**Background**

Owners of CNC routers, small mills and robots need a liquid-cooled motor spindle for ER25 collets. They work aluminium, plastics and wood, and change cutters by hand. The machine brings the inverter, cooler, collets and nut. We need 200 spindles a year.

**Goals**

- At least 3.5 kW continuous at the shaft, and a top speed of at least 22,000 rpm.
- Carry 500 N of cutting force at the nose, sideways or along the axis.
- Cone runout of no more than 0.005 mm.
- One person can lift the spindle onto the slide and tighten it unaided: no more than 11 kg.
- New bearings can be fitted without taking out the winding.
- A coolant leak must show outside before it reaches the winding.

**Constraints**

- Body no more than 130 x 130 mm in section. Overall length no more than 300 mm, without cable plug and tubes.
- Nose to ISO 15488 ER25, with M32 x 1.5 thread for the nut. The nut is tightened with up to 100 Nm.
- Slide plate: four M8 threads, 84 mm across by 100 mm along the axis. Some machines instead have through holes at 84 x 40 mm, for M8 bolts from behind.
- Inverter: three-phase, 400 V, up to 10 A and 600 Hz. It trips on a motor temperature sensor. The cable ends in a nine-pole M17 plug.
- Coolant: water with glycol and inhibitor, 3 to 5 l/min at up to 5 bar, through 8 mm tubes. Cable and tubes leave at the end away from the tool.
- Chips, dust and splashes: IP54. There is no compressed air at the machine.
- The maker is a machine shop with milling, turning and grinding. Windings are laid by hand, and no press or casting dies will be made.

## Design

## What the nose and the inverter demand

I design for 4.0 kW at 25,000 rpm, which leaves room above the brief. Torque is 4000 / 2618 rad/s = 1.53 Nm, so I rate the shaft at 1.6 Nm. That is small. Speed, heat and the 500 N at the nose shape the spindle.

Heights below are measured from the nose face. The front bearing pair is centred at 56 mm and the rear bearing at 211 mm. A 500 N side force gives 500 x 56 / 155 = 181 N at the rear and 681 N at the front. The highest bending stress is where the 26 mm rotor seat begins, at 87 mm: 181 x 124 / 1725 mm³ = 13 MPa. The 0.6 mm radius and the press fit raise that about threefold, to 40 MPa, far below a fatigue limit near 400 MPa.

## Choosing the layout

| Question | Chosen | Alternative | Why it loses |
|---|---|---|---|
| Poles | two: 417 Hz plus slip | four | 22,000 rpm needs 733 Hz; the inverter stops at 600 |
| Body | square, its own mount | round, 114 mm, in a clamp | a 130 mm square clamp 100 mm long weighs about 1.8 kg, adds a joint and squeezes the body |
| Jacket | ring channels in a separate sleeve | eight axial drillings in the body | seven cross-links and their plugs, each a leak path |
| Bearing seats | steel carriers | bored in the aluminium | 20 K of warming opens a 62 mm seat by 0.014 mm; I allow 0.005 |
| Nose seal | labyrinth | rubbing lip | 62 m/s at 47 mm diameter is far too fast for rubber |

The coolant path sets the section. From the axis outward come the 45.5 mm bore radius, 3.5 mm of wall, a 5 mm duct and 3 mm of wall. That makes 57 mm, hence 114 mm square.

## A shaft free to grow

Two 7007 hybrid bearings stand back to back at the front and take axial force both ways. An 8 mm spacer puts their centres 22 mm apart. Their mean diameter times speed is 48.5 x 25,000 = 1.21 million, high for sealed, greased hybrids; their maker must confirm it for a preloaded pair. Ceramic balls also keep inverter current off the tracks.

The outer spacer is 0.02 mm shorter than the inner, to offset the preload that the tight shaft fit adds. The cover's spigot nips the outer rings by 0.02 mm.

The rear 7004 slides in its seat. If the shaft runs 40 K warmer than the housing, the 137 mm from collar to rear bearing grows 0.07 mm, which a fixed bearing would take through its balls. A wave spring holds the outer ring with 100 N.

## Motor and heat

The stator is 80 mm across, 45 mm in the bore and 70 mm long, with a 0.3 mm air gap. Its 24 slots and the rotor's 17 bars share no factor, so the rotor does not lock at standstill and the bars can be straight. Each conductor is two 0.63 mm wires: 8.4 A / 0.623 mm² = 13.5 A/mm². Only liquid cooling makes that bearable.

Seven channels, 9 mm wide and 3 mm deep, run from 98 to 173 mm and cover the whole core. Water splits round both sides and climbs through gaps on alternate sides. With losses estimated at 600 W, 3 l/min warms by about 3 K.

The core is 0.10 mm tight in the sleeve. Warmed by 60 K, the aluminium gives back 0.06 mm of that. Two tangs on a stop ring key the core as well.

## Keeping water and chips apart from the winding

Each end of the sleeve has two O-rings, with a leak groove and a 2.5 mm weep hole between them. The housing bore steps from 91 to 90 to 88 mm, so no O-ring is squeezed across a coolant opening on its way in.

At the nose, chips meet a 0.3 mm gap round the locknut, a catch groove, a 0.5 mm axial gap and five lands with 0.15 mm clearance.

## Hanging it on the slide

Four keyholes drop over M8 socket screws with captive 16 mm washers, preset in the plate. The spindle sinks 17 mm and hangs. A ball-end key reaches each head through a 12 mm hole slanted at 25 degrees. Four M8 threads at 84 x 40 mm serve the other machines. With bolts from behind alone, the 10 kg would have to be propped until the first ones hold, so two M8 x 60 set screws must come in the box; they aren't in the model yet. Screwed 16 mm into the upper threads, they slide into the plate's upper holes and carry the 98 N. The weight sits 57 mm in front of the plate and tips about the lower threads. One hand at the top of the housing, 126 mm higher, steadies it with 98 x 57 / 126 = 44 N, while the other starts the two lower bolts from behind. Once these are tight, a 4 mm key takes the set screws out from behind, and bolts replace them.

## Pieces, materials and processes

| Piece | Material | Process | What that asks |
|---|---|---|---|
| Housing, cap | aluminium 6061-T6 | mill, bore, anodise | plane facets; seats bored in one chucking |
| Front and rear carriers | 42CrMo4 | turn, mill, grind | open bores for the wheel |
| Front cover, bearing lid | C45 | turn, drill, blacken | cover's bores and spigot in one chucking |
| Shaft | 31CrMoV9 | turn, nitride, grind, balance | thread reliefs; no quench to distort threads |
| Spacers, washer, locknuts, labyrinth and balance rings | 42CrMo4 | turn, grind where needed | parallel faces |
| Sleeve, stop ring | aluminium 6061-T6 | turn from tube, mill | stepped lands |
| Stator, rotor cores | NO20, M270-35A | laser cut, stack, grind | no die |
| Liners, wedges | aramid paper | cut, fold hot | simple U shapes |
| Winding | copper | wind by hand, impregnate | open mouths for the wires |
| Cage | copper | saw, turn, braze | 0.1 mm larger holes for the bars |

Bearings, wave spring, thermistor (130 °C), M17 receptacle, push-in fittings, O-rings, grommet and screws are bought.

## Two units that meet in the housing

1. Wind and impregnate the stator. Shrink it with its stop ring into the sleeve, fit the O-rings and screw on the rear carrier.
2. Slide this unit in from the rear, fix it with two M5 screws through the mounting face, and leak-test it.
3. Braze the cage, shrink it and the balance rings onto the shaft, and balance.
4. Fit bearings, spacers, labyrinth ring and locknuts, then the front carrier and cover.
5. Slide this cartridge in from the front. Its rotor, 44.4 mm, is the largest thing that passes the 45 mm stator bore. The flange screws go in through holes in the cover.
6. Add washer, spring and lid from the rear, connect the leads and fit the cap. Then grind the cone with the shaft turning in its own bearings.

For new bearings the cap, lid, spring and washer come off and the closed cartridge draws out forward. The winding stays. The cone is then ground again in the new bearings.

## Check against the brief

| Target | Verdict |
|---|---|
| 3.5 kW, 22,000 rpm | designed for 4.0 kW and 25,000 rpm; to be tested |
| 400 V, 10 A, 600 Hz | 8.4 A, about 430 Hz with slip; to be tested |
| 500 N at the nose | shaft (40 MPa) and cover screws (100 N each with the spring's push; an M4 holds over 4,000 N) carry it; bearings missed when cold: at 85 N preload, about 2.8 x 85 = 240 N along the axis unloads one of the pair, and the spring already gives 100 N of that toward the tool. A higher preload, and the speed it allows, must be worked out, then tested |
| Runout 0.005 mm | P4 rings alone can give 0.004 + 0.007 x 56 / 155 = 0.0065 mm, so the cone must be ground with the shaft turning in its own bearings; to be tested |
| 11 kg | rated 9.7 kg; the pieces add up to about 10.0 kg, to be weighed |
| Hung and tightened by one person | met by the keyholes on plates with M8 threads; on plates bolted from behind, open until the set screws are added: two carry the weight and one hand steadies it with 44 N |
| 130 x 130 x 300 mm | met: 114 x 114 x 265 mm with receptacle |
| ER25, M32 x 1.5 | met: 25 mm mouth, 8° a side, M32 x 1.5 |
| 100 Nm on the nut | about 400 MPa peak under a 5 mm jaw on the flats: 100,000 / (2/3 x 8.6² x 5); the 2.8 mm wall behind them is still to be calculated; to be tested |
| Both slide patterns | met: keyholes 84 x 100 mm, threads 84 x 40 mm |
| Plug, sensor, 8 mm tubes, rear exit | met: all leave by the cap, the thermistor on two of the nine pins |
| 5 bar, 3 to 5 l/min | to be tested: designed for 6 bar, and each unit is leak-tested |
| Leak shows outside | met: jacket leaks leave by the weep holes; a leak at the duct joints comes out under the cap's edge, and the cap's own O-ring keeps it from the winding |
| IP54 without air | to be tested |
| Bearings without removing the winding | met: 44.4 mm rotor, 45 mm bore |
| 200 a year, no dies | no dies: met; 200 a year: not shown until the hours per spindle are added up |

Some weak spots stay open:

- The short nose keeps the overhang small, but its 6.5 mm flats take only a flat 27 mm spanner, 5 to 6 mm thick. The buyer must be asked to provide it.
- Coolant crosses the cap joint, so it must be blown out before the cap is lifted. The machine has no compressed air: a hand pump must be supplied, or the job done in a workshop.
- Front preload rises with speed and shaft heat. I estimate 85 N cold and 270 N hot at top speed, still to be tested.

design.py (build123d, millimetres) builds the pieces and their assembly, and ends with product, the parts list, where each made piece names the folder of its shop programs. Its other words: bodies: what moves as one, the first standing still; joins: how the copies of a body hold; joints: a tree, each at 0 in the pose drawn; after: joints that move first; flexible: thin and springy; order: each copy with the way it comes from, and how far; show: about six seconds of the product at work; stands: false if it is held, hung or bolted down; mounted: what a wall, door or bench holds; along: threaded on before the wire is fixed; part_of: the larger machine; in_place: wound, tied or threaded where it sits; carries: the load of its use; yearly: how many are made in a year; spec: the ratings, loads, sizes and flows of such a product; harnesses: wires and cables with their ends, holds and runs, cut to length. Part 1 of 2:

FILE: design.py
"""Liquid-cooled 4 kW motor spindle with an ER25 nose. The nose points down, the mounting face to -x."""
from math import cos, radians, sin, tan

from build123d import *


# Threads: diameter, pitch
M3, M4, M5, M6, M8 = (3, 0.5), (4, 0.7), (5, 0.8), (6, 1), (8, 1.25)
NOSE_THREAD = (32, 1.5)  # ISO 15488 ER25 nut
FRONT_THREAD, REAR_THREAD = (35, 1.5), (20, 1)  # locknuts
PORT_THREAD = (9.73, 0.907)  # ISO 228 G1/8
SOCKET_THREAD = (16, 1.5)
CLEARANCE = {M3: 3.4, M4: 4.5, M5: 5.5, M6: 6.6}

# Screws: diameter, length; heads by diameter: across, key
CAP_SCREW, FLANGE_SCREW, COVER_SCREW, CARRIER_SCREW, EARTH_SCREW = (6, 16), (5, 12), (4, 10), (3, 16), (4, 8)
LOCK_SCREW, SLEEVE_SCREW, LID_SCREW, EARTH_WASHER = (4, 5), (5, 16), (3, 8), (4.3, 9, 0.5)
ISO4762, ISO10642, ISO4026 = {3: (5.5, 2.5), 4: (7, 3), 5: (8.5, 4), 6: (10, 5)}, {4: (8.96, 2.5)}, {4: (4, 2)}

# Fits on the diameter, and the usual edge break; bearing seats are ground to the sizes marked on the P4 rings
FRONT_FIT, REAR_FIT = 0.007, 0.003  # the inner rings stay tight as they grow at top speed
ROTOR_FIT, STOP_RING_FIT, STATOR_FIT = 0.04, 0.08, 0.1
SNUG, FLOATING, REGISTER, SLIP, LOOSE, NOSE_PLAY, RIB_PLAY = 0.005, 0.008, 0.01, 0.02, 0.1, 0.15, 0.2
EDGE = 0.5

# Outside, from the nose upward
WIDTH = 114
HALF = WIDTH / 2
COVER_Z, COVER_D, COVER_FACE_D, COVER_RIM = 20, 98, 91, 0.5
FLANGE_Z, FLANGE_T, FLANGE_FACE_D, FLANGE_BLANK_D, FLANGE_CONE = 24, 8, 99, 122, 30
FLANGE_RISE = (FLANGE_BLANK_D - FLANGE_FACE_D) / 2 * tan(radians(FLANGE_CONE))
HOUSING_Z, HOUSING_L = FLANGE_Z + FLANGE_T, 198
CAP_Z, CAP_T, CAP_BEVEL = HOUSING_Z + HOUSING_L, 12, 8
TOP_Z = CAP_Z + CAP_T
FACET_LOW, FACET_TOP, HEEL_H = 38, 14, 20
SET_BACK = 3  # cap and flange stand clear of the mounting face
SOCKET_X, SOCKET_H, SOCKET_BASE_D, SOCKET_TEETH = -30, 22.5, 21, 0.5
SOCKET_STUB, FITTING_Y = 8, 49.5

# Mounting: keyholes for M8 socket screws with captive 16 mm washers (ISO 10644), each reached by a ball-end key through a slanted hole
KEY_D, KEY_X, KEY_ANGLE, KEY_DEPTH, BOLT_LEVELS = 12, -13, 25, 35, (52, 152)
LIP_TRIM, LIP_DEPTH, LIP_OVAL = 0.8, 0.7, (12, 5.7)  # takes the feather edge off each oval
LIP_X = KEY_X - KEY_D / 2 / sin(radians(KEY_ANGLE)) - LIP_TRIM + LIP_OVAL[0]
BOLT_Y, BOLT_SLOT, BOLT_LIP, BOLT_DROP = 42, 9, 6, 17
HEAD_SLOT, ENTRY_D, ENTRY_CSINK, KEYHOLE_DEPTH = 18, 21, 24, 19
BACK_TAP_LEVELS, BACK_TAP_DEPTH = (72, 112), 16  # for bolting from behind

# Nose: ISO 15488 ER25
ER_MOUTH, ER_ANGLE, ER_CLEAR_D, ER_DEPTH, NOSE_THREAD_L = 25, 8, 17, 45, 14
ER_CONE_L = (ER_MOUTH - ER_CLEAR_D) / 2 / tan(radians(ER_ANGLE))
# The short nose takes a flat spindle spanner, 27 across and 5 to 6 thick, which the flats' shoulder keeps off the cover
FLATS_AF, FLATS_Z, FLATS_W, FLATS_R = 27, 13, 6.5, 0.5

# Bearings to ISO 15 (bore, outside, width) and what clamps them
FRONT_BORE, FRONT_OD, FRONT_W = FRONT_BEARING = (35, 62, 14)
REAR_BORE, REAR_OD, REAR_W = REAR_BEARING = (20, 42, 12)
FRONT_NUT_Z, NUT_T, FRONT_NUT_D, REAR_NUT_D, NUT_GAP = 20, 8, 47, 32, 0.3
PIN_HOLE_D, PIN_HOLE_DEPTH, PIN_HOLES = 3, 4, 4
TRIM_HOLES, TRIM_TAP = PolarLocations((FRONT_BORE + FRONT_NUT_D) / 4, 4, 22.5).locations, 4.5
LAB_Z, LAB_L, LAB_D, LAB_GAP, LAB_END_GAP = FRONT_NUT_Z + NUT_T, 10, 54, 0.15, 0.5
LAB_STAGES, LAB_LAND, LAB_GROOVE, LAB_ROOT_D, CATCH_D, CATCH_W = 5, 1, 1.1, 51, 52, 3
LAB_GROOVES = [LAB_LAND + i * (LAB_LAND + LAB_GROOVE) for i in range(LAB_STAGES - 1)]
LAB_RIM_L = LAB_GROOVES[-1] + LAB_GROOVE + LAB_LAND
FRONT_Z, SPACER_L = LAB_Z + LAB_L, 8
SPACER_Z = FRONT_Z + FRONT_W
SPACER_OFFSET = 0.02  # the outer spacer is shorter by the squeeze that the shaft fit adds, so the preload stays light
COLLAR_Z, COLLAR_L = SPACER_Z + SPACER_L + FRONT_W, 6
INNER_SHOULDER, OUTER_SHOULDER = 41, 56
CARRIER_D, STEP_Z, MOUTH_L = 72, COLLAR_Z + 3, 9
STEP, CARRIER_L, CARRIER_SEAT_L = STEP_Z - HOUSING_Z, STEP_Z - FLANGE_Z, COLLAR_Z - FLANGE_Z
COVER_T, COVER_NIP = FLANGE_Z - COVER_Z, 0.02  # the spigot is ground to suit: it nips the outer rings as the flange seats
COVER_L, COVER_LIP = FRONT_Z + SPACER_OFFSET - COVER_Z + COVER_NIP, LAB_Z - LAB_END_GAP - COVER_Z
CATCH_Z = (COVER_LIP - CATCH_W) / 2
REAR_CARRIER_Z, REAR_CARRIER_D, REAR_FLANGE_T, REAR_SPIGOT_L, BOSS_D = 200, 91, 10, 2, 54
LID_T, LID_H, CROWN_D, NUT_ROOM_D, NUT_ROOM_L = 3, 7, 39, 34, 5
SPRING_H, SPRING_T, SPRING_ID, SPRING_OD, WAVES = 3, 0.5, 35, 41, 4
DECK_Z = REAR_CARRIER_Z + REAR_FLANGE_T
WASHER_T, WASHER_ID, WASHER_OD = 2, 36, 41.8  # ground to suit: it sets the height of the spring
REAR_Z, REAR_SHOULDER = 205, 25
REAR_NUT_Z = REAR_Z + REAR_W
SPRING_Z = REAR_NUT_Z + WASHER_T
LID_Z = SPRING_Z + SPRING_H
BOSS_H = LID_Z - REAR_CARRIER_Z
SHAFT_L = REAR_NUT_Z + NUT_T + 1
FRONT_RELIEF, REAR_RELIEF = (32.6, LAB_Z + 1, 3), (18.4, REAR_NUT_Z - 1.5, 2)  # root, start, width

# Two-pole induction motor
CORE_Z, CORE_L, STATOR_D, STATOR_BORE, AIR_GAP = 101, 70, 80, 45, 0.3
SLOTS, TOOTH_W, SLOT_IN, SLOT_OUT, SLOT_R, SLOT_MOUTH = 24, 2.8, 23.5, 32, 1, 1.8
LINER_T, CUFF, WEDGE_LAP, WEDGE_R = 0.25, 5, 3, 0.55
LINER_L, LAP_END = CORE_L + 2 * CUFF, SLOT_IN + WEDGE_LAP
STOP_RING_ID, STOP_RING_L, TANG_W, TANG_H, TANG_PLAY = 75, 23.5, 8, 2, 0.2
HEAD_H, HEAD_ID, HEAD_OD = 21, 50, 69
HEAD_TOP = CORE_Z + CORE_L + HEAD_H
ROTOR_D, ROTOR_BORE, ROTOR_SHOULDER = STATOR_BORE - 2 * AIR_GAP, 26, 32
BARS, BAR_D, BAR_HOLE, BAR_SLOT, BAR_R, BAR_SLIT = 17, 4, 4.1, 4.2, 19, 1  # a count that does not cog without skew
RING_T, RING_ID, RING_OD = 8, 28, 44
BALANCE_T, BALANCE_D = 6, 42
SEAT_Z, SEAT_END = CORE_Z - RING_T - BALANCE_T, CORE_Z + CORE_L + RING_T + BALANCE_T

# Ground seats of the shaft
JOURNAL_D, SEAT_D, TAIL_D = FRONT_BORE + FRONT_FIT, ROTOR_BORE + ROTOR_FIT, REAR_BORE + REAR_FIT
SPACER_BORE = JOURNAL_D + SNUG
ROOT_R, ROOT_CLEAR = 0.6, 0.8  # radius at the shaft's shoulders, and the chamfer that clears it

# Leads, thermistor and earth screw
LEAD_X, LEAD_HOLE, LEAD_RECESS, PTC_D, PTC_L, PTC_AT = 33, 8, 12, 3, 8, (26, 14)
GROMMET_BORE, GROMMET_D, GROMMET_WALL, GROMMET_LIP = 4.8, 11, 6.4, 1.6  # MS35489, for a 5/16 inch hole in a 1/4 inch wall
EARTH_AT, EARTH_TAP, LUG_T = (0, -34), 8, 0.8
POWER_PINS, SIGNAL_PINS = PolarLocations(4.2, 4, 0, 200).locations, PolarLocations(4.2, 5, 195, 150).locations

# Cooling jacket and seals: the sleeve slides in, and the bore is stepped so that no O-ring is squeezed over a hole
SLEEVE_D, SLEEVE_NOSE_D, SLEEVE_REAR_BORE, SLEEVE_L = 90, 88, 75, REAR_CARRIER_Z - STEP_Z
NOSE_SEAT_L, JACKET_SEAT_L, RAMP, LEAD_IN, FLARE = 18, 114, 2, 3, 1.5
CHANNELS, CHANNEL_W, CHANNEL_PITCH, CHANNEL_D, FIRST_CHANNEL = 7, 9, 11, 84, 21
CHANNEL_STARTS = [FIRST_CHANNEL + i * CHANNEL_PITCH for i in range(CHANNELS)]
RIB_GAP_Y, RIB_GAP_W = 42.5, 6
RIB_GAPS = [((-1) ** i, z + (CHANNEL_W + CHANNEL_PITCH) / 2) for i, z in enumerate(CHANNEL_STARTS[:-1])]
CORD, GLAND_W, GLAND_DEPTH, GLAND_SPAN = 2, 2.65, 1.6, 12
GLAND_D = REAR_CARRIER_D - 2 * GLAND_DEPTH
# Each end has two O-rings, and between them a leak groove with a weep hole to the outside
LEAK_GROOVES, LEAK_W, WEEP_D = [(SLEEVE_NOSE_D, 9.5), (SLEEVE_D, 105)], 3, 2.5  # bore, middle
SLEEVE_GLANDS = [(d - 2 * GLAND_DEPTH, z + s * GLAND_SPAN / 2) for d, z in LEAK_GROOVES for s in (-1, 1)]  # root, middle
DUCT_D, DUCT_Y, DUCT_SHORT, SCOOP_D, SCOOP_Y = 5, 51.5, 2, 63, 22
SCOOPS = [(side, STEP + CHANNEL_STARTS[i]) for side, i in ((-1, 0), (1, -1))]
DUCT_SEAL_D, SEAL_DEPTH, STUD_SEAL_DEPTH = 8.5, 1.2, 0.75
PORT_DEPTH, PORT_DRILL, PORT_DRILL_DEPTH, CAP_DUCT_L = 8.5, 8.8, 10, 2.5
SPIGOT_L, CAP_GLAND, CAP_POCKET_D = 9, -5, 80
STATOR_SEAT_L = CORE_Z + CORE_L - STEP_Z

# Screw places; counterbores are diameter, depth
CAP_SCREWS, CAP_CBORE, CAP_TAP = GridLocations(82, 82, 2, 2).locations, (11, 6.5), 13
FLANGE_SCREWS, FLANGE_CBORE, FLANGE_TAP, ACCESS_D = PolarLocations(40.5, 6).locations, (9.5, 5.2), 12, 9
COVER_SCREWS, COVER_CSINK = PolarLocations(39, 6, 30).locations, 9.2
REAR_SCREWS, REAR_TAP = PolarLocations(41, 4, 45).locations, 7.5
LID_SCREWS, LID_TAP = PolarLocations(24, 4, 45).locations, 6
SLEEVE_SCREW_Y, SLEEVE_SCREW_Z, SLEEVE_CBORE, SLEEVE_TAP = 7, REAR_CARRIER_Z + REAR_FLANGE_T / 2, (9.5, 5.5), 11
JACK_HOLES, PULL_HOLES, PULL_TAP = PolarLocations(52, 2, 65).locations, PolarLocations(34, 2, 65).locations, 7

# The housing's slanted faces and key holes; each plane's normal points out of the metal
SIDES = (-1, 1)
FACETS = [
    *[Plane((HALF, s * (HALF - FACET_LOW), 0), z_dir=(1, s, (FACET_TOP - FACET_LOW) / HOUSING_L)) for s in SIDES],
    *[Plane((-HALF, s * (HALF - FACET_LOW), 0), z_dir=(-1, s, -FACET_LOW / HEEL_H)) for s in SIDES],
]
KEY_HOLES = [Plane((KEY_X, s * HALF, z), z_dir=(cos(radians(KEY_ANGLE)), s * sin(radians(KEY_ANGLE)), 0))
             for s in SIDES for z in BOLT_LEVELS]
BACK = Plane.YZ.offset(-HALF)
UP = (Align.CENTER, Align.CENTER, Align.MIN)


def mirrored(half):
    """An anticlockwise outline from its corners on the +y side."""
    return half + [(x, -y) for x, y in reversed(half)]


CAP_OUTLINE = mirrored([(HALF, HALF - FACET_TOP), (HALF - FACET_TOP, HALF), (SET_BACK - HALF, HALF)])
FLANGE_OUTLINE = mirrored([(HALF, HALF - FACET_LOW), (HALF - FACET_LOW, HALF), (FACET_LOW - HALF, HALF),
                           (SET_BACK - HALF, HALF - FACET_LOW + SET_BACK)])


def half_section(*corners):
    """The sketch of a turned shape from its (diameter, z) corners."""
    with BuildSketch(Plane.XZ) as section:
        Polygon(*[(d / 2, z) for d, z in corners], align=None)
    return section.sketch


def ring(inner, outer, z, length, mode=Mode.ADD):
    revolve(half_section((inner, z), (outer, z), (outer, z + length), (inner, z + length)), Axis.Z, mode=mode)


def rims(piece, *corners):
    """The circular edges at these (diameter, z) corners."""
    return [e for e in piece.edges().filter_by(GeomType.CIRCLE) for d, z in corners
            if abs(2 * e.radius - d) < 1e-3 and (e.arc_center - Vector(0, 0, z)).length < 1e-3]


def tapped(thread, depth):
    """A blind thread with its tap drill three pitches deeper."""
    d, pitch = thread
    Hole(d / 2, depth)
    Hole(round(d - pitch, 1) / 2, depth + 3 * pitch)


# Turned contours are (diameter, z) corners from the tool end rearward
HOUSING_BORE = [(CARRIER_D + EDGE, 0), (CARRIER_D + EDGE, MOUTH_L - 1), (CARRIER_D, MOUTH_L), (CARRIER_D, STEP),
                (SLEEVE_NOSE_D, STEP), (SLEEVE_NOSE_D, STEP + NOSE_SEAT_L), (SLEEVE_D, STEP + NOSE_SEAT_L + LEAD_IN),
                (SLEEVE_D, STEP + JACKET_SEAT_L), (REAR_CARRIER_D, STEP + JACKET_SEAT_L + RAMP),
                (REAR_CARRIER_D, HOUSING_L - LEAD_IN), (REAR_CARRIER_D + FLARE, HOUSING_L)]
LEAK_CONTOURS = [[(d, STEP + z - LEAK_W / 2 - RAMP), (d + FLARE, STEP + z - LEAK_W / 2),
                  (d + FLARE, STEP + z + LEAK_W / 2), (d, STEP + z + LEAK_W / 2 + RAMP)] for d, z in LEAK_GROOVES]
REAR_SEAT = [(REAR_OD + FLARE, -REAR_SPIGOT_L), (REAR_OD + FLOATING, LEAD_IN - REAR_SPIGOT_L), (REAR_OD + FLOATING, BOSS_H)]


def make_housing():
    with BuildPart() as housing:
        Box(WIDTH, WIDTH, HOUSING_L, align=UP)
        chamfer(housing.edges().group_by(Axis.X)[0].filter_by(Axis.Y), SET_BACK)
        for facet in FACETS:
            split(bisect_by=facet, keep=Keep.BOTTOM)
        # Seats of the carriers and the sleeve, with lead-ins for the O-rings
        revolve(half_section((0, 0), *HOUSING_BORE, (0, HOUSING_L)), Axis.Z, mode=Mode.SUBTRACT)
        for contour in LEAK_CONTOURS:
            revolve(half_section(*contour), Axis.Z, mode=Mode.SUBTRACT)
        with Locations(Plane.YZ.offset(HALF)), Locations([(0, STEP + z) for _, z in LEAK_GROOVES]):
            Hole(WEEP_D / 2, HALF)
        for side, z in SCOOPS:  # coolant ducts and their openings into the jacket
            with Locations((0, side * SCOOP_Y, z)):
                Cylinder(SCOOP_D / 2, CHANNEL_W, align=UP, mode=Mode.SUBTRACT)
            with Locations((0, side * DUCT_Y, HOUSING_L)):
                CounterBoreHole(DUCT_D / 2, DUCT_SEAL_D / 2, SEAL_DEPTH, HOUSING_L - z - DUCT_SHORT)
        for width, start in ((BOLT_SLOT, 0), (HEAD_SLOT, BOLT_LIP)):
            with BuildSketch(BACK.offset(start)):
                with Locations([(s * BOLT_Y, z - BOLT_DROP / 2) for s in SIDES for z in BOLT_LEVELS]):
                    SlotCenterToCenter(BOLT_DROP, width, rotation=90)
            extrude(amount=KEYHOLE_DEPTH - start, mode=Mode.SUBTRACT)
        with Locations(BACK):
            with Locations([(s * BOLT_Y, z - BOLT_DROP) for s in SIDES for z in BOLT_LEVELS]):
                with Locations(Rot(X=180)):
                    CounterSinkHole(ENTRY_D / 2, ENTRY_CSINK / 2, KEYHOLE_DEPTH, 90)
            with Locations([(s * BOLT_Y, z) for s in SIDES for z in BACK_TAP_LEVELS]):
                tapped(M8, BACK_TAP_DEPTH)
            # Two screws clamp the rear carrier's rim to the bore, and so hold the sleeve
            with Locations([(s * SLEEVE_SCREW_Y, SLEEVE_SCREW_Z - HOUSING_Z) for s in SIDES]), Locations(Rot(X=180)):
                CounterBoreHole(CLEARANCE[M5] / 2, SLEEVE_CBORE[0] / 2, SLEEVE_CBORE[1], HALF)
        with Locations(KEY_HOLES):
            Hole(KEY_D / 2, KEY_DEPTH)
        with BuildSketch(*[Plane.XZ.offset(s * HALF) for s in SIDES]):
            with Locations([(LIP_X, z) for z in BOLT_LEVELS]):
                Ellipse(*LIP_OVAL)
        extrude(amount=LIP_DEPTH, both=True, mode=Mode.SUBTRACT)
        with Locations(FLANGE_SCREWS):
            tapped(M5, FLANGE_TAP)
        with Locations((0, 0, HOUSING_L)), Locations(CAP_SCREWS):
            tapped(M6, CAP_TAP)
    return housing.part


def make_cap():
    with BuildPart() as cap:
        with BuildSketch():
            Polygon(*CAP_OUTLINE, align=None)
        extrude(amount=CAP_T)
        chamfer(cap.edges().group_by(Axis.Z)[-1].filter_by(Axis.X, reverse=True), CAP_BEVEL)
        # Sealed spigot and room for the leads
        ring(0, REAR_CARRIER_D - LOOSE, -SPIGOT_L, SPIGOT_L)
        chamfer(rims(cap, (REAR_CARRIER_D - LOOSE, -SPIGOT_L)), EDGE)
        ring(GLAND_D, REAR_CARRIER_D, CAP_GLAND - GLAND_W / 2, GLAND_W, Mode.SUBTRACT)
        ring(0, CAP_POCKET_D, -SPIGOT_L, SPIGOT_L + CAP_T - SOCKET_STUB, Mode.SUBTRACT)
        with Locations((0, 0, CAP_T)):
            with Locations(CAP_SCREWS):
                CounterBoreHole(CLEARANCE[M6] / 2, CAP_CBORE[0] / 2, CAP_CBORE[1])
            with Locations(JACK_HOLES):  # two screws in these lift the cap off its seal
                Hole(M5[0] / 2)
            with Locations((SOCKET_X, 0)):
                Hole(SOCKET_THREAD[0] / 2)
            with GridLocations(0, 2 * FITTING_Y, 1, 2):
                CounterBoreHole(PORT_DRILL / 2, PORT_THREAD[0] / 2, PORT_DEPTH, PORT_DRILL_DEPTH)
        with GridLocations(0, 2 * DUCT_Y, 1, 2):
            Hole(DUCT_D / 2, CAP_DUCT_L)
    return cap.part


def make_front_carrier():
    with BuildPart() as carrier:
        with BuildSketch():
            Polygon(*FLANGE_OUTLINE, align=None)
        extrude(amount=FLANGE_T)
        revolve(half_section((FLANGE_FACE_D, 0), (FLANGE_BLANK_D, 0), (FLANGE_BLANK_D, FLANGE_RISE)), Axis.Z, mode=Mode.SUBTRACT)
        # Bush with the seat of two 7007 bearings
        ring(0, CARRIER_D - REGISTER, FLANGE_T, CARRIER_L - FLANGE_T)
        Hole(OUTER_SHOULDER / 2)
        Hole((FRONT_OD + SNUG) / 2, CARRIER_SEAT_L)
        chamfer(rims(carrier, (FRONT_OD + SNUG, 0), (CARRIER_D - REGISTER, CARRIER_L)), EDGE)
        with Locations(FLANGE_SCREWS), Locations(Rot(X=180)):
            CounterBoreHole(CLEARANCE[M5] / 2, FLANGE_CBORE[0] / 2, FLANGE_CBORE[1])
        with Locations(COVER_SCREWS):
            Hole(M4[0] / 2)
    return carrier.part


def make_front_cover():
    with BuildPart() as cover:
        revolve(half_section((0, 0), (COVER_FACE_D, 0), (COVER_D, COVER_T - COVER_RIM), (COVER_D, COVER_T), (0, COVER_T)), Axis.Z)
        # Spigot that clamps the outer rings; its bore is the standing half of the labyrinth
        ring(0, FRONT_OD - SLIP, COVER_T, COVER_L - COVER_T)
        chamfer(rims(cover, (FRONT_OD - SLIP, COVER_L)), EDGE)
        with Locations((0, 0, COVER_L)):
            CounterBoreHole(FRONT_NUT_D / 2 + NUT_GAP, LAB_D / 2 + LAB_GAP, COVER_L - COVER_LIP)
        ring(0, CATCH_D, CATCH_Z, CATCH_W, Mode.SUBTRACT)
        with Locations(COVER_SCREWS), Locations(Rot(X=180)):
            CounterSinkHole(CLEARANCE[M4] / 2, COVER_CSINK / 2, counter_sink_angle=90)
        with Locations(FLANGE_SCREWS):  # the flange screws pass, so the cartridge is fitted and drawn shut
            Hole(ACCESS_D / 2)
    return cover.part


def shaft_contour(stock=0, under=0):
    """The shaft's outside, with grinding stock on journals, rotor seat and their shoulders, and the threads' crests under size."""
    nose, front, rear = (d - under for d, _ in (NOSE_THREAD, FRONT_THREAD, REAR_THREAD))
    journal, seat, tail = (d + 2 * stock for d in (JOURNAL_D, SEAT_D, TAIL_D))
    front_end, rear_start = FRONT_RELIEF[1] + EDGE, REAR_RELIEF[1] + EDGE
    return [(nose - 2, 0), (nose, 1), (nose, FRONT_NUT_Z), (front - 2, FRONT_NUT_Z), (front, FRONT_NUT_Z + 1),
            (front, front_end), (journal, front_end + 1), (journal, COLLAR_Z - stock), (INNER_SHOULDER, COLLAR_Z - stock),
            (INNER_SHOULDER, COLLAR_Z + COLLAR_L), (ROTOR_SHOULDER, SEAT_Z + stock), (seat, SEAT_Z + stock), (seat, SEAT_END),
            (REAR_SHOULDER, SEAT_END + LEAD_IN), (REAR_SHOULDER, REAR_Z + stock), (tail, REAR_Z + stock),
            (tail, rear_start), (rear, rear_start + 1), (rear, SHAFT_L - 1), (rear - 2, SHAFT_L)]


def make_shaft():
    with BuildPart() as shaft:
        revolve(half_section((0, 0), *shaft_contour(), (0, SHAFT_L)), Axis.Z)
        fillet(rims(shaft, (JOURNAL_D, COLLAR_Z), (SEAT_D, SEAT_Z), (TAIL_D, REAR_Z)), ROOT_R)
        for root, z, width in (FRONT_RELIEF, REAR_RELIEF):
            ring(root, INNER_SHOULDER, z, width, Mode.SUBTRACT)
        # ER25 collet seat and room for the cutter's shank
        Cone(ER_MOUTH / 2, ER_CLEAR_D / 2, ER_CONE_L, align=UP, mode=Mode.SUBTRACT)
        Hole(ER_CLEAR_D / 2, ER_DEPTH)
        with BuildSketch(Plane.XZ):
            with Locations([(s * FLATS_AF, FLATS_Z + FLATS_W / 2) for s in SIDES]):
                RectangleRounded(FLATS_AF, FLATS_W, FLATS_R)
        extrude(amount=FLATS_AF, both=True, mode=Mode.SUBTRACT)
    return shaft.part


def pin_holes(thread, outside):
    return PolarLocations((thread[0] + outside) / 4, PIN_HOLES, 45).locations


def lock_places(thread, z):
    """Two opposite set screws with their tips on the shaft's thread."""
    return [Pos(s * (thread[0] / 2 + LOCK_SCREW[1]), 0, z + NUT_T / 2) * Rot(Y=s * 90) for s in SIDES]


def locknut(thread, outside):
    """A round nut with holes for a pin spanner in its face at z = 0, tapped across for two lock screws"""
    with BuildPart() as nut:
        ring(thread[0], outside, 0, NUT_T)
        chamfer(rims(nut, (outside, 0)), EDGE)
        with Locations(pin_holes(thread, outside)):
            Hole(PIN_HOLE_D / 2, PIN_HOLE_DEPTH)
        with Locations(Plane.YZ), Locations((0, NUT_T / 2)):
            Hole(M4[0] / 2)
    return nut.part


def make_front_locknut():
    with BuildPart() as nut:
        add(locknut(FRONT_THREAD, FRONT_NUT_D))
        with Locations(TRIM_HOLES):  # for set screws that trim the balance of the finished spindle
            tapped(M3, TRIM_TAP)
    return nut.part


def make_rear_locknut():
    return locknut(REAR_THREAD, REAR_NUT_D)


def make_labyrinth_ring():
    with BuildPart() as labyrinth:
        ring(SPACER_BORE, INNER_SHOULDER, 0, LAB_L)
        ring(SPACER_BORE, LAB_D, 0, LAB_RIM_L)
        for z in LAB_GROOVES:
            ring(LAB_ROOT_D, LAB_D, z, LAB_GROOVE, Mode.SUBTRACT)
    return labyrinth.part


def plain_ring(inner, outer, length):
    with BuildPart() as piece:
        ring(inner, outer, 0, length)
    return piece.part


def make_inner_spacer():
    return plain_ring(SPACER_BORE, INNER_SHOULDER, SPACER_L)


def make_outer_spacer():
    return plain_ring(OUTER_SHOULDER, FRONT_OD - LOOSE, SPACER_L - SPACER_OFFSET)


def make_thrust_washer():
    return plain_ring(WASHER_ID, WASHER_OD, WASHER_T)


def make_balance_ring():
    with BuildPart() as balance:
        ring(ROTOR_BORE, BALANCE_D, 0, BALANCE_T)
        chamfer(rims(balance, (ROTOR_BORE, 0)), ROOT_CLEAR)
    return balance.part


def make_rear_carrier():
    """Screwed to the sleeve on the bench, which then guides it into the housing"""
    with BuildPart() as carrier:
        ring(0, REAR_CARRIER_D - REGISTER, 0, REAR_FLANGE_T)
        ring(0, SLEEVE_REAR_BORE - SLIP, -REAR_SPIGOT_L, REAR_SPIGOT_L)
        ring(0, BOSS_D, 0, BOSS_H)
        chamfer(rims(carrier, (SLEEVE_REAR_BORE - SLIP, -REAR_SPIGOT_L), *[(REAR_CARRIER_D - REGISTER, z) for z in (0, REAR_FLANGE_T)]), EDGE)
        # Sliding seat of the 7004 bearing, open at the top
        revolve(half_section((0, -REAR_SPIGOT_L), *REAR_SEAT, (0, BOSS_H)), Axis.Z, mode=Mode.SUBTRACT)
        with Locations(REAR_SCREWS):
            Hole(CLEARANCE[M3] / 2)
        with Locations((LEAD_X, 0, -REAR_SPIGOT_L)), Locations(Rot(X=180)):
            CounterBoreHole(LEAD_HOLE / 2, LEAD_RECESS / 2, REAR_SPIGOT_L + REAR_FLANGE_T - GROMMET_WALL)
        with Locations((0, 0, BOSS_H)), Locations(LID_SCREWS):
            tapped(M3, LID_TAP)
        with Locations((*EARTH_AT, REAR_FLANGE_T)):
            tapped(M4, EARTH_TAP)
        with Locations((0, 0, REAR_FLANGE_T)), Locations(PULL_HOLES):  # for the bar that turns the stator unit and draws it out
            tapped(M5, PULL_TAP)
        with Locations(Plane.YZ.offset(-REAR_CARRIER_D / 2)), Locations([(s * SLEEVE_SCREW_Y, REAR_FLANGE_T / 2) for s in SIDES]):
            tapped(M5, SLEEVE_TAP)
    return carrier.part


def make_bearing_lid():
    """Presses the wave spring, and keeps the leads off all that turns"""
    with BuildPart() as lid:
        ring(0, BOSS_D, 0, LID_T)
        ring(0, CROWN_D, 0, LID_H)
        chamfer(rims(lid, (BOSS_D, LID_T), (CROWN_D, LID_H)), EDGE)
        Hole(NUT_ROOM_D / 2, NUT_ROOM_L)
        with Locations(LID_SCREWS):
            Hole(CLEARANCE[M3] / 2)
    return lid.part


def make_cooling_sleeve():
    outside, nose = SLEEVE_D - RIB_PLAY, SLEEVE_NOSE_D - NOSE_PLAY  # both still slide when anodised and swollen by the stator
    with BuildPart() as sleeve:
        ring(SLEEVE_REAR_BORE, nose, 0, SLEEVE_L)
        ring(SLEEVE_REAR_BORE, outside, FIRST_CHANNEL, SLEEVE_L - FIRST_CHANNEL)
        Hole(STATOR_D / 2, STATOR_SEAT_L)
        chamfer(rims(sleeve, (nose, 0), (STATOR_D, 0)), EDGE)
        for z in CHANNEL_STARTS:
            ring(CHANNEL_D, outside, z, CHANNEL_W, Mode.SUBTRACT)
        for root, z in SLEEVE_GLANDS:
            ring(root, outside, z - GLAND_W / 2, GLAND_W, Mode.SUBTRACT)
        # Gaps on alternate sides lead the coolant from each channel to the next
        with Locations([(0, side * (RIB_GAP_Y + RIB_GAP_W / 2), z) for side, z in RIB_GAPS]):
            Box(SLEEVE_D, RIB_GAP_W, RIB_GAP_W, mode=Mode.SUBTRACT)
        with Locations((0, 0, SLEEVE_L)), Locations(REAR_SCREWS):
            tapped(M3, REAR_TAP)
    return sleeve.part


def make_stop_ring():
    """Grows with the sleeve and so stays tight when hot; it carries the stator, and its two tangs key it."""
    with BuildPart() as stop:
        ring(STOP_RING_ID, STATOR_D + STOP_RING_FIT, 0, STOP_RING_L + TANG_H)
        with Locations([(0, s * (TANG_W + STATOR_D) / 2, STOP_RING_L) for s in SIDES]):
            Box(SLEEVE_D, STATOR_D, TANG_H, align=UP, mode=Mode.SUBTRACT)
    return stop.part


def slot_half_width(x, inset=0):
    flank = radians(180 / SLOTS)
    return x * tan(flank) - (TOOTH_W / 2 + inset) / cos(flank)


def slot_section(floor, end, radius, inset=0):
    """A stator slot between parallel teeth, from a rounded floor to an open end, less an inset on the flanks."""
    with BuildSketch() as slot:
        Polygon(*mirrored([(x, slot_half_width(x, inset)) for x in sorted((floor, end), reverse=True)]), align=None)
        fillet(slot.vertices().sort_by_distance((floor, 0, 0))[:2], radius)
    return slot.sketch


def liner_room(end):
    return slot_section(SLOT_OUT - LINER_T, end, SLOT_R - LINER_T, LINER_T)


def wedge_room():
    return slot_section(SLOT_IN + LINER_T, LAP_END, WEDGE_R - LINER_T, 2 * LINER_T)


def make_stator_core(stock=0):
    slot = slot_section(SLOT_OUT, SLOT_IN, SLOT_R)
    with BuildPart() as core:
        with BuildSketch():
            Circle((STATOR_D + STATOR_FIT) / 2 + stock)
            Circle(STATOR_BORE / 2 - stock, mode=Mode.SUBTRACT)
            with PolarLocations(0, SLOTS):
                add(slot, mode=Mode.SUBTRACT)
            with PolarLocations(STATOR_BORE / 2, SLOTS):
                Rectangle(3, SLOT_MOUTH, mode=Mode.SUBTRACT)
        extrude(amount=CORE_L)
        with PolarLocations(STATOR_D / 2, 2):  # the first sheets are notched for the stop ring's tangs
            Box(STATOR_D - STOP_RING_ID + 2 * EDGE, TANG_W + TANG_PLAY, TANG_H + TANG_PLAY, align=UP, mode=Mode.SUBTRACT)
    return core.part


def make_slot_liner():
    with BuildPart() as liner:
        with BuildSketch():
            add(slot_section(SLOT_OUT, SLOT_IN, SLOT_R))
            add(liner_room(SLOT_IN), mode=Mode.SUBTRACT)
        extrude(amount=LINER_L)
    return liner.part


def make_slot_wedge():
    """A U that shuts the slot's mouth; its legs lap those of the liner."""
    with BuildPart() as wedge:
        with BuildSketch():
            add(slot_section(SLOT_IN, LAP_END, WEDGE_R, LINER_T))
            add(wedge_room(), mode=Mode.SUBTRACT)
        extrude(amount=LINER_L)
    return wedge.part


def make_winding():
    """The room that the coils of all three phases fill, with the phase paper and tape of their heads"""
    coil_side = liner_room(LAP_END) + wedge_room()
    with BuildPart() as winding:
        for z in (-HEAD_H, CORE_L + CUFF):
            ring(HEAD_ID, HEAD_OD, z, HEAD_H - CUFF)
        fillet(rims(winding, *[(d, z) for d in (HEAD_ID, HEAD_OD) for z in (-HEAD_H, CORE_L + HEAD_H)]), 2)
        with BuildSketch(Plane.XY.offset(-CUFF)):
            with PolarLocations(0, SLOTS):
                add(coil_side)
        extrude(amount=LINER_L)
        with Locations((*PTC_AT, CORE_L + HEAD_H)):
            Hole(PTC_D / 2, PTC_L - 1)
    return winding.part


def make_rotor_core(stock=0):
    with BuildPart() as core:
        with BuildSketch():
            Circle(ROTOR_D / 2 + stock)
            Circle(ROTOR_BORE / 2 - stock, mode=Mode.SUBTRACT)
            with PolarLocations(BAR_R - (BAR_SLOT - BAR_D) / 2, BARS):  # the bars lie against the lips that carry them at speed
                Circle(BAR_SLOT / 2, mode=Mode.SUBTRACT)
                Rectangle(BAR_D, BAR_SLIT, align=(Align.MIN, Align.CENTER), mode=Mode.SUBTRACT)
        extrude(amount=CORE_L)
    return core.part


def make_cage_bar():
    with BuildPart() as bar:
        Cylinder(BAR_D / 2, CORE_L + 2 * RING_T, align=UP)
    return bar.part


def make_end_ring():
    with BuildPart() as end_ring:
        ring(RING_ID, RING_OD, 0, RING_T)
        with PolarLocations(BAR_R, BARS):
            Hole(BAR_HOLE / 2)
    return end_ring.part


# Bought parts

def make_bearing(bore, outside, width):
    """Inner ring, and outer ring in one with its recessed seals and the row of balls"""
    third, pitch_r, ball_r = (outside - bore) / 3, (outside + bore) / 4, (outside - bore) / 8
    with BuildPart() as inner:
        ring(bore, bore + third, 0, width)
        with Locations((0, 0, width / 2)):
            Torus(pitch_r, ball_r + LOOSE, mode=Mode.SUBTRACT)
        chamfer(rims(inner, (bore, 0), (bore, width)), ROOT_CLEAR)
    with BuildPart() as outer:
        ring(outside - third, outside, 0, width)
        ring(bore + third + 0.4, outside - third, EDGE, width - 2 * EDGE)
        with Locations((0, 0, width / 2)):
            Torus(pitch_r, ball_r)
        chamfer(rims(outer, (outside, 0), (outside, width)), ROOT_CLEAR)
    return inner.part, outer.part


def make_wave_spring():
    swing = (SPRING_H - SPRING_T) / 2 + 0.1
    turn = [radians(a) for a in range(0, 360, 9)]
    edges = [Edge.make_spline([(d / 2 * cos(a), d / 2 * sin(a), swing * cos(WAVES * a) - SPRING_T / 2) for a in turn], periodic=True)
             for d in (SPRING_ID, SPRING_OD)]
    with BuildPart() as spring:
        add(Solid.extrude(Face.make_surface_from_curves(*edges), (0, 0, SPRING_T)))
    return spring.part


def make_o_ring(bore, cord):
    with BuildPart() as seal:
        Torus((bore + cord) / 2, cord / 2)
    return seal.part


def make_grommet():
    with BuildPart() as grommet:
        ring(GROMMET_BORE, GROMMET_D, -GROMMET_LIP, GROMMET_WALL + 2 * GROMMET_LIP)
        ring(LEAD_HOLE, GROMMET_D, 0, GROMMET_WALL, Mode.SUBTRACT)
    return grommet.part


def make_screw(d, length, standard=ISO4762):
    head, key = standard[d]
    with BuildPart() as screw:
        ring(0, d, -length, length)
        if standard is ISO10642:
            revolve(half_section((0, -head / 2), (head, 0), (0, 0)), Axis.Z)
        elif standard is ISO4762:
            ring(0, head, 0, d)
        with BuildSketch(screw.faces().sort_by(Axis.Z)[-1]):
            RegularPolygon(key / 2, 6, major_radius=False)
        extrude(amount=-d / 2, mode=Mode.SUBTRACT)
    return screw.part


def make_receptacle():
    """Straight M17 receptacle: fluted base, sealing bead, coupling thread, four power and five signal pins."""
    with BuildPart() as shell:
        ring(0, SOCKET_BASE_D, 0, 6.5)
        with PolarLocations(12, 8, 22.5):
            Hole(2.2)
        ring(0, SOCKET_BASE_D, 0, STUD_SEAL_DEPTH)
        ring(0, 18.8, 0, STUD_SEAL_DEPTH, Mode.SUBTRACT)
        ring(0, SOCKET_THREAD[0], -SOCKET_STUB, SOCKET_STUB + SOCKET_H)
        ring(0, 18, 8.5, 4)
        with Locations((0, 0, 11)):
            Torus(8.7, 0.8)
        for z in range(13, 21):  # the M17 x 1 thread as rings
            revolve(half_section((15.8, z), (16.8, z + 0.45), (15.8, z + 0.9)), Axis.Z)
        with Locations((0, 0, 12)):  # ribs for a quick-lock plug
            Box(17.2, 3, 6.5, align=UP)
        ring(0, 14, 12, SOCKET_H, Mode.SUBTRACT)
        with Locations((0, 0, SOCKET_H)), PolarLocations(7.5, 3, 240, 90):  # teeth that keep the plug from shaking loose
            Cone(0.45, 0.1, SOCKET_TEETH, align=UP)
        with BuildSketch(Plane.XY.offset(12)):
            with Locations(POWER_PINS):
                Circle(0.5)
            with Locations(SIGNAL_PINS):
                Circle(0.3)
        extrude(amount=8)
    return shell.part


def make_fitting():
    """Straight push-in fitting, G1/8 to 8 mm tube."""
    with BuildPart() as fitting:
        with BuildSketch(Plane.XY.offset(1.5)):
            Circle(7)
            RegularPolygon(6.5, 6, major_radius=False, rotation=30, mode=Mode.INTERSECT)
        extrude(amount=12.5)
        ring(0, 13, 0, 1.5)
        ring(0, 12.4, 0, STUD_SEAL_DEPTH, Mode.SUBTRACT)
        ring(0, PORT_THREAD[0], -6, 7)
        ring(0, 11.7, 14, 4)
        with Locations((0, 0, 18)):
            CounterBoreHole(3, 4, 15)
            Hole(4.75, 4)
        ring(0, 10.3, 14, 1, Mode.SUBTRACT)
    return fitting.part


def make_release_ring():
    with BuildPart() as release:
        ring(8.1, 10.3, 14, 1)
        ring(8.1, 9.5, 14, 5)
        ring(8.1, 14, 19, 2.2)
        fillet(rims(release, (14, 21.2)), 0.8)
    return release.part

if __name__ == "__main__":
    front_inner, front_outer = make_bearing(*FRONT_BEARING)
    rear_inner, rear_outer = make_bearing(*REAR_BEARING)
    liner, bar, end_ring, balance_ring = make_slot_liner(), make_cage_bar(), make_end_ring(), make_balance_ring()
    wedge, lock_screw = make_slot_wedge(), make_screw(*LOCK_SCREW, ISO4026)
    sunk = (COVER_CSINK - ISO10642[4][0]) / 2
    ports = [Pos(0, s * FITTING_Y, TOP_Z) for s in SIDES]
    assembly = Compound(children=[
        Pos(Z=HOUSING_Z) * make_housing(),  # Housing-1
        Pos(Z=CAP_Z) * make_cap(),  # Cap-1
        Pos(Z=FLANGE_Z) * make_front_carrier(),  # Front carrier-1
        Pos(Z=COVER_Z) * make_front_cover(),  # Front cover-1
        Pos(Z=REAR_CARRIER_Z) * make_rear_carrier(),  # Rear carrier-1
        Pos(Z=LID_Z) * make_bearing_lid(),  # Bearing lid-1
        Pos(Z=STEP_Z) * make_cooling_sleeve(),  # Cooling sleeve-1
        Pos(Z=CORE_Z) * make_stator_core(),  # Stator core-1
        *[Pos(Z=CORE_Z - CUFF) * p * liner for p in PolarLocations(0, SLOTS)],  # Slot liner
        *[Pos(Z=CORE_Z - CUFF) * p * wedge for p in PolarLocations(0, SLOTS)],  # Slot wedge
        Pos(Z=CORE_Z) * make_winding(),  # Winding-1
        Pos(Z=CORE_Z - STOP_RING_L) * make_stop_ring(),  # Stop ring-1
        Pos(*PTC_AT, HEAD_TOP + 1 - PTC_L) * plain_ring(0, PTC_D, PTC_L),  # Thermistor-1
        Pos() * make_shaft(),  # Shaft-1
        Pos(Z=CORE_Z) * make_rotor_core(),  # Rotor core-1
        *[Pos(Z=CORE_Z - RING_T) * p * bar for p in PolarLocations(BAR_R, BARS)],  # Cage bar
        *[Pos(Z=z) * end_ring for z in (CORE_Z - RING_T, CORE_Z + CORE_L)],  # End ring
        *[Pos(Z=z) * balance_ring for z in (SEAT_Z, SEAT_END - BALANCE_T)],  # Balance ring
        *[Pos(Z=z) * front_inner for z in (FRONT_Z, SPACER_Z + SPACER_L)],  # Front bearing inner
        *[Pos(Z=z) * front_outer for z in (FRONT_Z + SPACER_OFFSET, SPACER_Z + SPACER_L)],  # Front bearing outer
        Pos(Z=SPACER_Z) * make_inner_spacer(),  # Inner spacer-1
        Pos(Z=SPACER_Z + SPACER_OFFSET) * make_outer_spacer(),  # Outer spacer-1
        Pos(Z=LAB_Z) * make_labyrinth_ring(),  # Labyrinth ring-1
        Pos(Z=FRONT_NUT_Z) * make_front_locknut(),  # Front locknut-1
        Pos(Z=SPRING_Z + SPRING_H / 2) * make_wave_spring(),  # Wave spring-1
        Pos(Z=REAR_NUT_Z) * make_thrust_washer(),  # Thrust washer-1
        Pos(Z=REAR_Z) * rear_inner,  # Rear bearing inner-1
        Pos(Z=REAR_Z) * rear_outer,  # Rear bearing outer-1
        Pos(Z=REAR_NUT_Z + NUT_T) * Rot(X=180) * make_rear_locknut(),  # Rear locknut-1
        Pos(SOCKET_X, 0, TOP_Z) * make_receptacle(),  # Receptacle-1
        *[p * make_fitting() for p in ports],  # Fitting
        *[p * make_release_ring() for p in ports],  # Release ring
        *[p * Pos(Z=STUD_SEAL_DEPTH / 2) * make_o_ring(10, 1) for p in ports],  # Fitting seal
        Pos(SOCKET_X, 0, TOP_Z + STUD_SEAL_DEPTH / 2) * make_o_ring(16, 1),  # Receptacle seal-1
        *[Pos(0, s * DUCT_Y, CAP_Z - SEAL_DEPTH / 2) * make_o_ring(5.5, 1.5) for s in SIDES],  # Duct seal
        *[Pos(Z=STEP_Z + z) * make_o_ring(root, CORD) for root, z in SLEEVE_GLANDS[:2]],  # Front jacket seal
        *[Pos(Z=STEP_Z + z) * make_o_ring(root, CORD) for root, z in SLEEVE_GLANDS[2:]],  # Rear jacket seal
        Pos(Z=CAP_Z + CAP_GLAND) * make_o_ring(GLAND_D, CORD),  # Cap seal-1
        *[Pos(Z=TOP_Z - CAP_CBORE[1]) * p * make_screw(*CAP_SCREW) for p in CAP_SCREWS],  # Cap screw
        *[Pos(Z=FLANGE_Z + FLANGE_CBORE[1]) * p * Rot(X=180) * make_screw(*FLANGE_SCREW) for p in FLANGE_SCREWS],  # Flange screw
        *[Pos(Z=COVER_Z + sunk) * p * Rot(X=180) * make_screw(*COVER_SCREW, ISO10642) for p in COVER_SCREWS],  # Cover screw
        *[Pos(Z=DECK_Z) * p * make_screw(*CARRIER_SCREW) for p in REAR_SCREWS],  # Carrier screw
        *[Pos(Z=LID_Z + LID_T) * p * make_screw(*LID_SCREW) for p in LID_SCREWS],  # Lid screw
        *[p * lock_screw for p in lock_places(FRONT_THREAD, FRONT_NUT_Z) + lock_places(REAR_THREAD, REAR_NUT_Z)],  # Lock screw
        *[Pos(SLEEVE_CBORE[1] - HALF, s * SLEEVE_SCREW_Y, SLEEVE_SCREW_Z) * Rot(Y=-90) * make_screw(*SLEEVE_SCREW) for s in SIDES],  # Sleeve screw
        Pos(LEAD_X, 0, DECK_Z - GROMMET_WALL) * make_grommet(),  # Grommet-1
        Pos(*EARTH_AT, DECK_Z + LUG_T) * plain_ring(*EARTH_WASHER),  # Earth washer-1
        Pos(*EARTH_AT, DECK_Z + LUG_T + EARTH_WASHER[2]) * make_screw(*EARTH_SCREW),  # Earth screw-1
    ])


def copies(name, count):
    return [f"{name}-{i + 1}" for i in range(count)]


def made(name, material, finish, *threads):
    entry = {"folder": name.lower().replace(" ", "_"), "material": material, "finish": finish}
    return {name: entry | ({"threads": threads} if threads else {})}


def thread(size, start, end, male=True):
    return {"male": male, "d": size[0], "pitch": size[1], "from": [0, 0, start], "to": [0, 0, end]}


def screw(d, length, standard="ISO4762"):
    return {"bought": f"{standard} M{d}x{length}"}


def seal(size):
    return {"bought": f"ORING {size}", "material": "rubber FKM"}


def from_rear(travel, *names):
    return {"put": names, "from": [0, 0, 1], "travel": travel}


def from_front(travel, *names):
    return {"put": names, "from": [0, 0, -1], "travel": travel}


def from_side(side, travel, *names):
    return {"put": names, "from": [side, 0, 0], "travel": travel}


ALUMINIUM, STEEL = "aluminium 6061-T6", "alloy steel 42CrMo4"
# The front bearings are a matched pair, back to back, with light preload
BEARING_7007 = {"bought": "sealed hybrid angular contact spindle bearing 7007 C P4, 35 x 62 x 14", "material": "bearing steel 100Cr6", "finish": "steel"}
BEARING_7004 = {"bought": "sealed hybrid angular contact spindle bearing 7004 C P4, 20 x 42 x 12", "material": "bearing steel 100Cr6", "finish": "steel"}
FITTING = "push-in fitting G1/8 for 8 mm tube"
THREAD_LOCKED = {"Housing-1": [*copies("Flange screw", 6), *copies("Cap screw", 4)],
                 "Rear carrier-1": [*copies("Sleeve screw", 2), *copies("Lid screw", 4)],
                 "Front carrier-1": copies("Cover screw", 6), "Cooling sleeve-1": copies("Carrier screw", 4),
                 "Front locknut-1": ["Lock screw-1", "Lock screw-2"], "Rear locknut-1": ["Lock screw-3", "Lock screw-4"]}

product = {
    "name": "Liquid-cooled ER25 motor spindle",
    "yearly": 200,
    "pieces": {
        **made("Housing", ALUMINIUM, "#2c2c32 anodised aluminium"),
        **made("Cap", ALUMINIUM, "#d6d2cd anodised aluminium"),
        **made("Front carrier", STEEL, "blackened steel"),
        **made("Front cover", "steel C45", "blackened steel"),
        **made("Rear carrier", STEEL, "steel"),
        **made("Bearing lid", "steel C45", "blackened steel"),
        **made("Cooling sleeve", ALUMINIUM, "anodised aluminium"),
        **made("Stator core", "electrical steel NO20", "steel"),
        **made("Stop ring", ALUMINIUM, "aluminium"),
        **made("Slot liner", "aramid paper", "#efe6cf paper"),
        **made("Slot wedge", "aramid paper", "#efe6cf paper"),
        **made("Winding", "copper winding", "copper"),
        **made("Shaft", "nitriding steel 31CrMoV9", "steel", thread(NOSE_THREAD, 0, NOSE_THREAD_L),
               thread(FRONT_THREAD, FRONT_NUT_Z, FRONT_RELIEF[1]), thread(REAR_THREAD, sum(REAR_RELIEF[1:]), SHAFT_L)),
        **made("Rotor core", "electrical steel M270-35A", "steel"),
        **made("Cage bar", "copper ETP", "copper"),
        **made("End ring", "copper ETP", "copper"),
        **made("Balance ring", STEEL, "steel"),  # grows no more than the shaft, so it stays tight when hot
        **made("Inner spacer", STEEL, "steel"),
        **made("Outer spacer", STEEL, "steel"),
        **made("Labyrinth ring", STEEL, "blackened steel"),
        **made("Front locknut", STEEL, "blackened steel", thread(FRONT_THREAD, 0, NUT_T, male=False)),
        **made("Rear locknut", STEEL, "blackened steel", thread(REAR_THREAD, 0, NUT_T, male=False)),
        **made("Thrust washer", STEEL, "steel"),
        "Front bearing inner": BEARING_7007 | {"grams": 55},
        "Front bearing outer": BEARING_7007 | {"grams": 95},
        "Rear bearing inner": BEARING_7004 | {"grams": 23},
        "Rear bearing outer": BEARING_7004 | {"grams": 45},
        "Wave spring": {"bought": "wave spring washer 35 x 41 x 0.5, free height 4, 100 N at 3", "material": "spring steel", "finish": "steel", "flexible": True},
        "Thermistor": {"bought": "PTC thermistor 130 C with leads", "finish": "blue plastic"},
        "Receptacle": {"bought": "M17 receptacle, straight, 9 poles, 630 V 14 A, PE pin bonded to its shell",
                       "material": "zinc", "finish": "nickel", "grams": 30, "threads": [thread(SOCKET_THREAD, 0, -SOCKET_STUB)]},
        "Fitting": {"bought": FITTING, "material": "brass", "finish": "nickel", "grams": 12, "threads": [thread(PORT_THREAD, 0, -6)]},
        "Release ring": {"bought": FITTING, "material": "acetal (POM)", "finish": "#55b8e0 plastic", "grams": 1},
        "Fitting seal": seal("10x1"),
        "Receptacle seal": seal("16x1"),
        "Duct seal": seal("5.5x1.5"),
        # Jacket and cap seals are fitted greased, stretched 1% and squeezed 20%
        "Front jacket seal": seal(f"{SLEEVE_NOSE_D - 2 * CORD}x{CORD}"),
        "Rear jacket seal": seal(f"{SLEEVE_D - 2 * CORD}x{CORD}"),
        "Cap seal": seal(f"{REAR_CARRIER_D - 2 * CORD}x{CORD}"),
        "Grommet": {"bought": "grommet 4.8 x 8 x 11 for a 6.4 mm wall", "material": "silicone", "finish": "black rubber"},
        "Cap screw": screw(*CAP_SCREW),
        "Flange screw": screw(*FLANGE_SCREW),
        "Cover screw": screw(*COVER_SCREW, "ISO10642"),
        "Carrier screw": screw(*CARRIER_SCREW),
        "Lid screw": screw(*LID_SCREW),
        "Lock screw": {"bought": "brass-tipped set screw M4x5", "material": "steel", "finish": "blackened steel", "grams": 0.4,
                       "threads": [thread(M4, 0, -LOCK_SCREW[1])]},
        "Sleeve screw": screw(*SLEEVE_SCREW),
        "Earth screw": screw(*EARTH_SCREW) | {"finish": "zinc steel"},
        "Earth washer": {"bought": "DIN137 M4"},
    },
    "bodies": {
        "frame": ["Housing-1"],
        "rotor": ["Shaft-1", "Rotor core-1", *copies("Cage bar", BARS), *copies("End ring", 2), *copies("Balance ring", 2),
                  *copies("Front bearing inner", 2), "Inner spacer-1", "Labyrinth ring-1", "Front locknut-1",
                  "Rear bearing inner-1", "Rear locknut-1", *copies("Lock screw", 4)],
    },
    "joins": [
        # Each press fit is shrunk together with the outer piece warm
        *[[c, "Cooling sleeve-1", "press"] for c in ("Stator core-1", "Stop ring-1")],
        *[[c, "Shaft-1", "press"] for c in ("Rotor core-1", *copies("Balance ring", 2), *copies("Front bearing inner", 2), "Rear bearing inner-1")],
        # The stator is impregnated with resin as a whole, with wedges and thermistor in place
        *[[c, other, "glue"] for c in copies("Slot liner", SLOTS) for other in ("Stator core-1", "Winding-1")],
        *[[c, "Winding-1", "glue"] for c in ("Thermistor-1", *copies("Slot wedge", SLOTS))],
        # The screws hold by their threads; the glue is a thread locker that a key undoes
        *[[c, tapped_in, "glue"] for tapped_in, screws in THREAD_LOCKED.items() for c in screws],
        *[[c, end, "solder"] for c in copies("Cage bar", BARS) for end in copies("End ring", 2)],  # silver-brazed by torch
    ],
    "joints": [{"name": "spindle", "type": "hinge", "on": "frame", "moves": "rotor", "at": [0, 0, SPACER_Z], "axis": [0, 0, -1]}],
    "order": [
        {"group": "stator", "steps": [
            {"put": ["Stator core-1"]},
            from_rear(85, *copies("Slot liner", SLOTS)),
            from_rear(85, *copies("Slot wedge", SLOTS)),  # drawn in at one stroke with the coils, before the heads are formed
            {"put": ["Winding-1"], "in_place": "wound"},
            from_rear(15, "Thermistor-1"),
            from_front(30, "Stop ring-1")]},
        {"group": "rear", "steps": [
            {"put": ["Rear carrier-1"]},
            from_front(20, "Grommet-1")]},
        {"group": "jacket", "steps": [
            {"put": ["Cooling sleeve-1"]},
            from_front(120, "@stator"),  # stator and stop ring in one heat, the tangs already in their notches
            from_front(25, *copies("Front jacket seal", 2)),
            from_rear(35, *copies("Rear jacket seal", 2)),
            from_rear(20, "@rear"),
            from_rear(30, *copies("Carrier screw", 4))]},
        {"group": "cage", "steps": [
            {"put": ["Rotor core-1"]},
            from_rear(90, *copies("Cage bar", BARS)),
            from_front(15, "End ring-1"),
            from_rear(15, "End ring-2")]},
        {"group": "cartridge", "steps": [
            {"put": ["Shaft-1"]},
            from_rear(150, "Balance ring-1"),
            from_rear(150, "@cage"),
            from_rear(60, "Balance ring-2"),
            from_front(80, "Front bearing inner-2", "Front bearing outer-2"),
            from_front(65, "Inner spacer-1", "Outer spacer-1"),
            from_front(60, "Front bearing inner-1", "Front bearing outer-1"),
            from_front(45, "Labyrinth ring-1"),
            from_front(35, "Front locknut-1"),
            from_side(-1, 7, "Lock screw-1"),
            from_side(1, 7, "Lock screw-2"),
            from_rear(25, "Rear bearing inner-1", "Rear bearing outer-1"),
            from_rear(15, "Rear locknut-1"),
            from_side(-1, 7, "Lock screw-3"),
            from_side(1, 7, "Lock screw-4"),
            from_rear(210, "Front carrier-1"),
            from_front(45, "Front cover-1"),
            from_front(20, *copies("Cover screw", 6))]},
        {"put": ["Housing-1"]},
        from_rear(160, "@jacket"),  # slid in cold, and turned until the carrier's threads show in the screw holes
        from_side(-1, 25, *copies("Sleeve screw", 2)),
        from_front(200, "@cartridge"),
        from_front(30, *copies("Flange screw", 6)),
        from_rear(20, "Thrust washer-1"),
        from_rear(20, "Wave spring-1"),
        from_rear(20, "Bearing lid-1"),
        from_rear(20, *copies("Lid screw", 4)),
        from_rear(35, "Earth washer-1"),
        from_rear(40, "Earth screw-1"),
        from_rear(10, *copies("Duct seal", 2)),
        {"group": "cap", "steps": [
            {"put": ["Cap-1"]},
            from_front(10, "Cap seal-1"),
            from_rear(10, "Receptacle seal-1", *copies("Fitting seal", 2)),
            from_rear(15, "Receptacle-1"),
            from_rear(15, "Fitting-1", "Release ring-1"),
            from_rear(15, "Fitting-2", "Release ring-2")]},
        from_rear(20, "@cap"),
        from_rear(30, *copies("Cap screw", 4)),
    ],
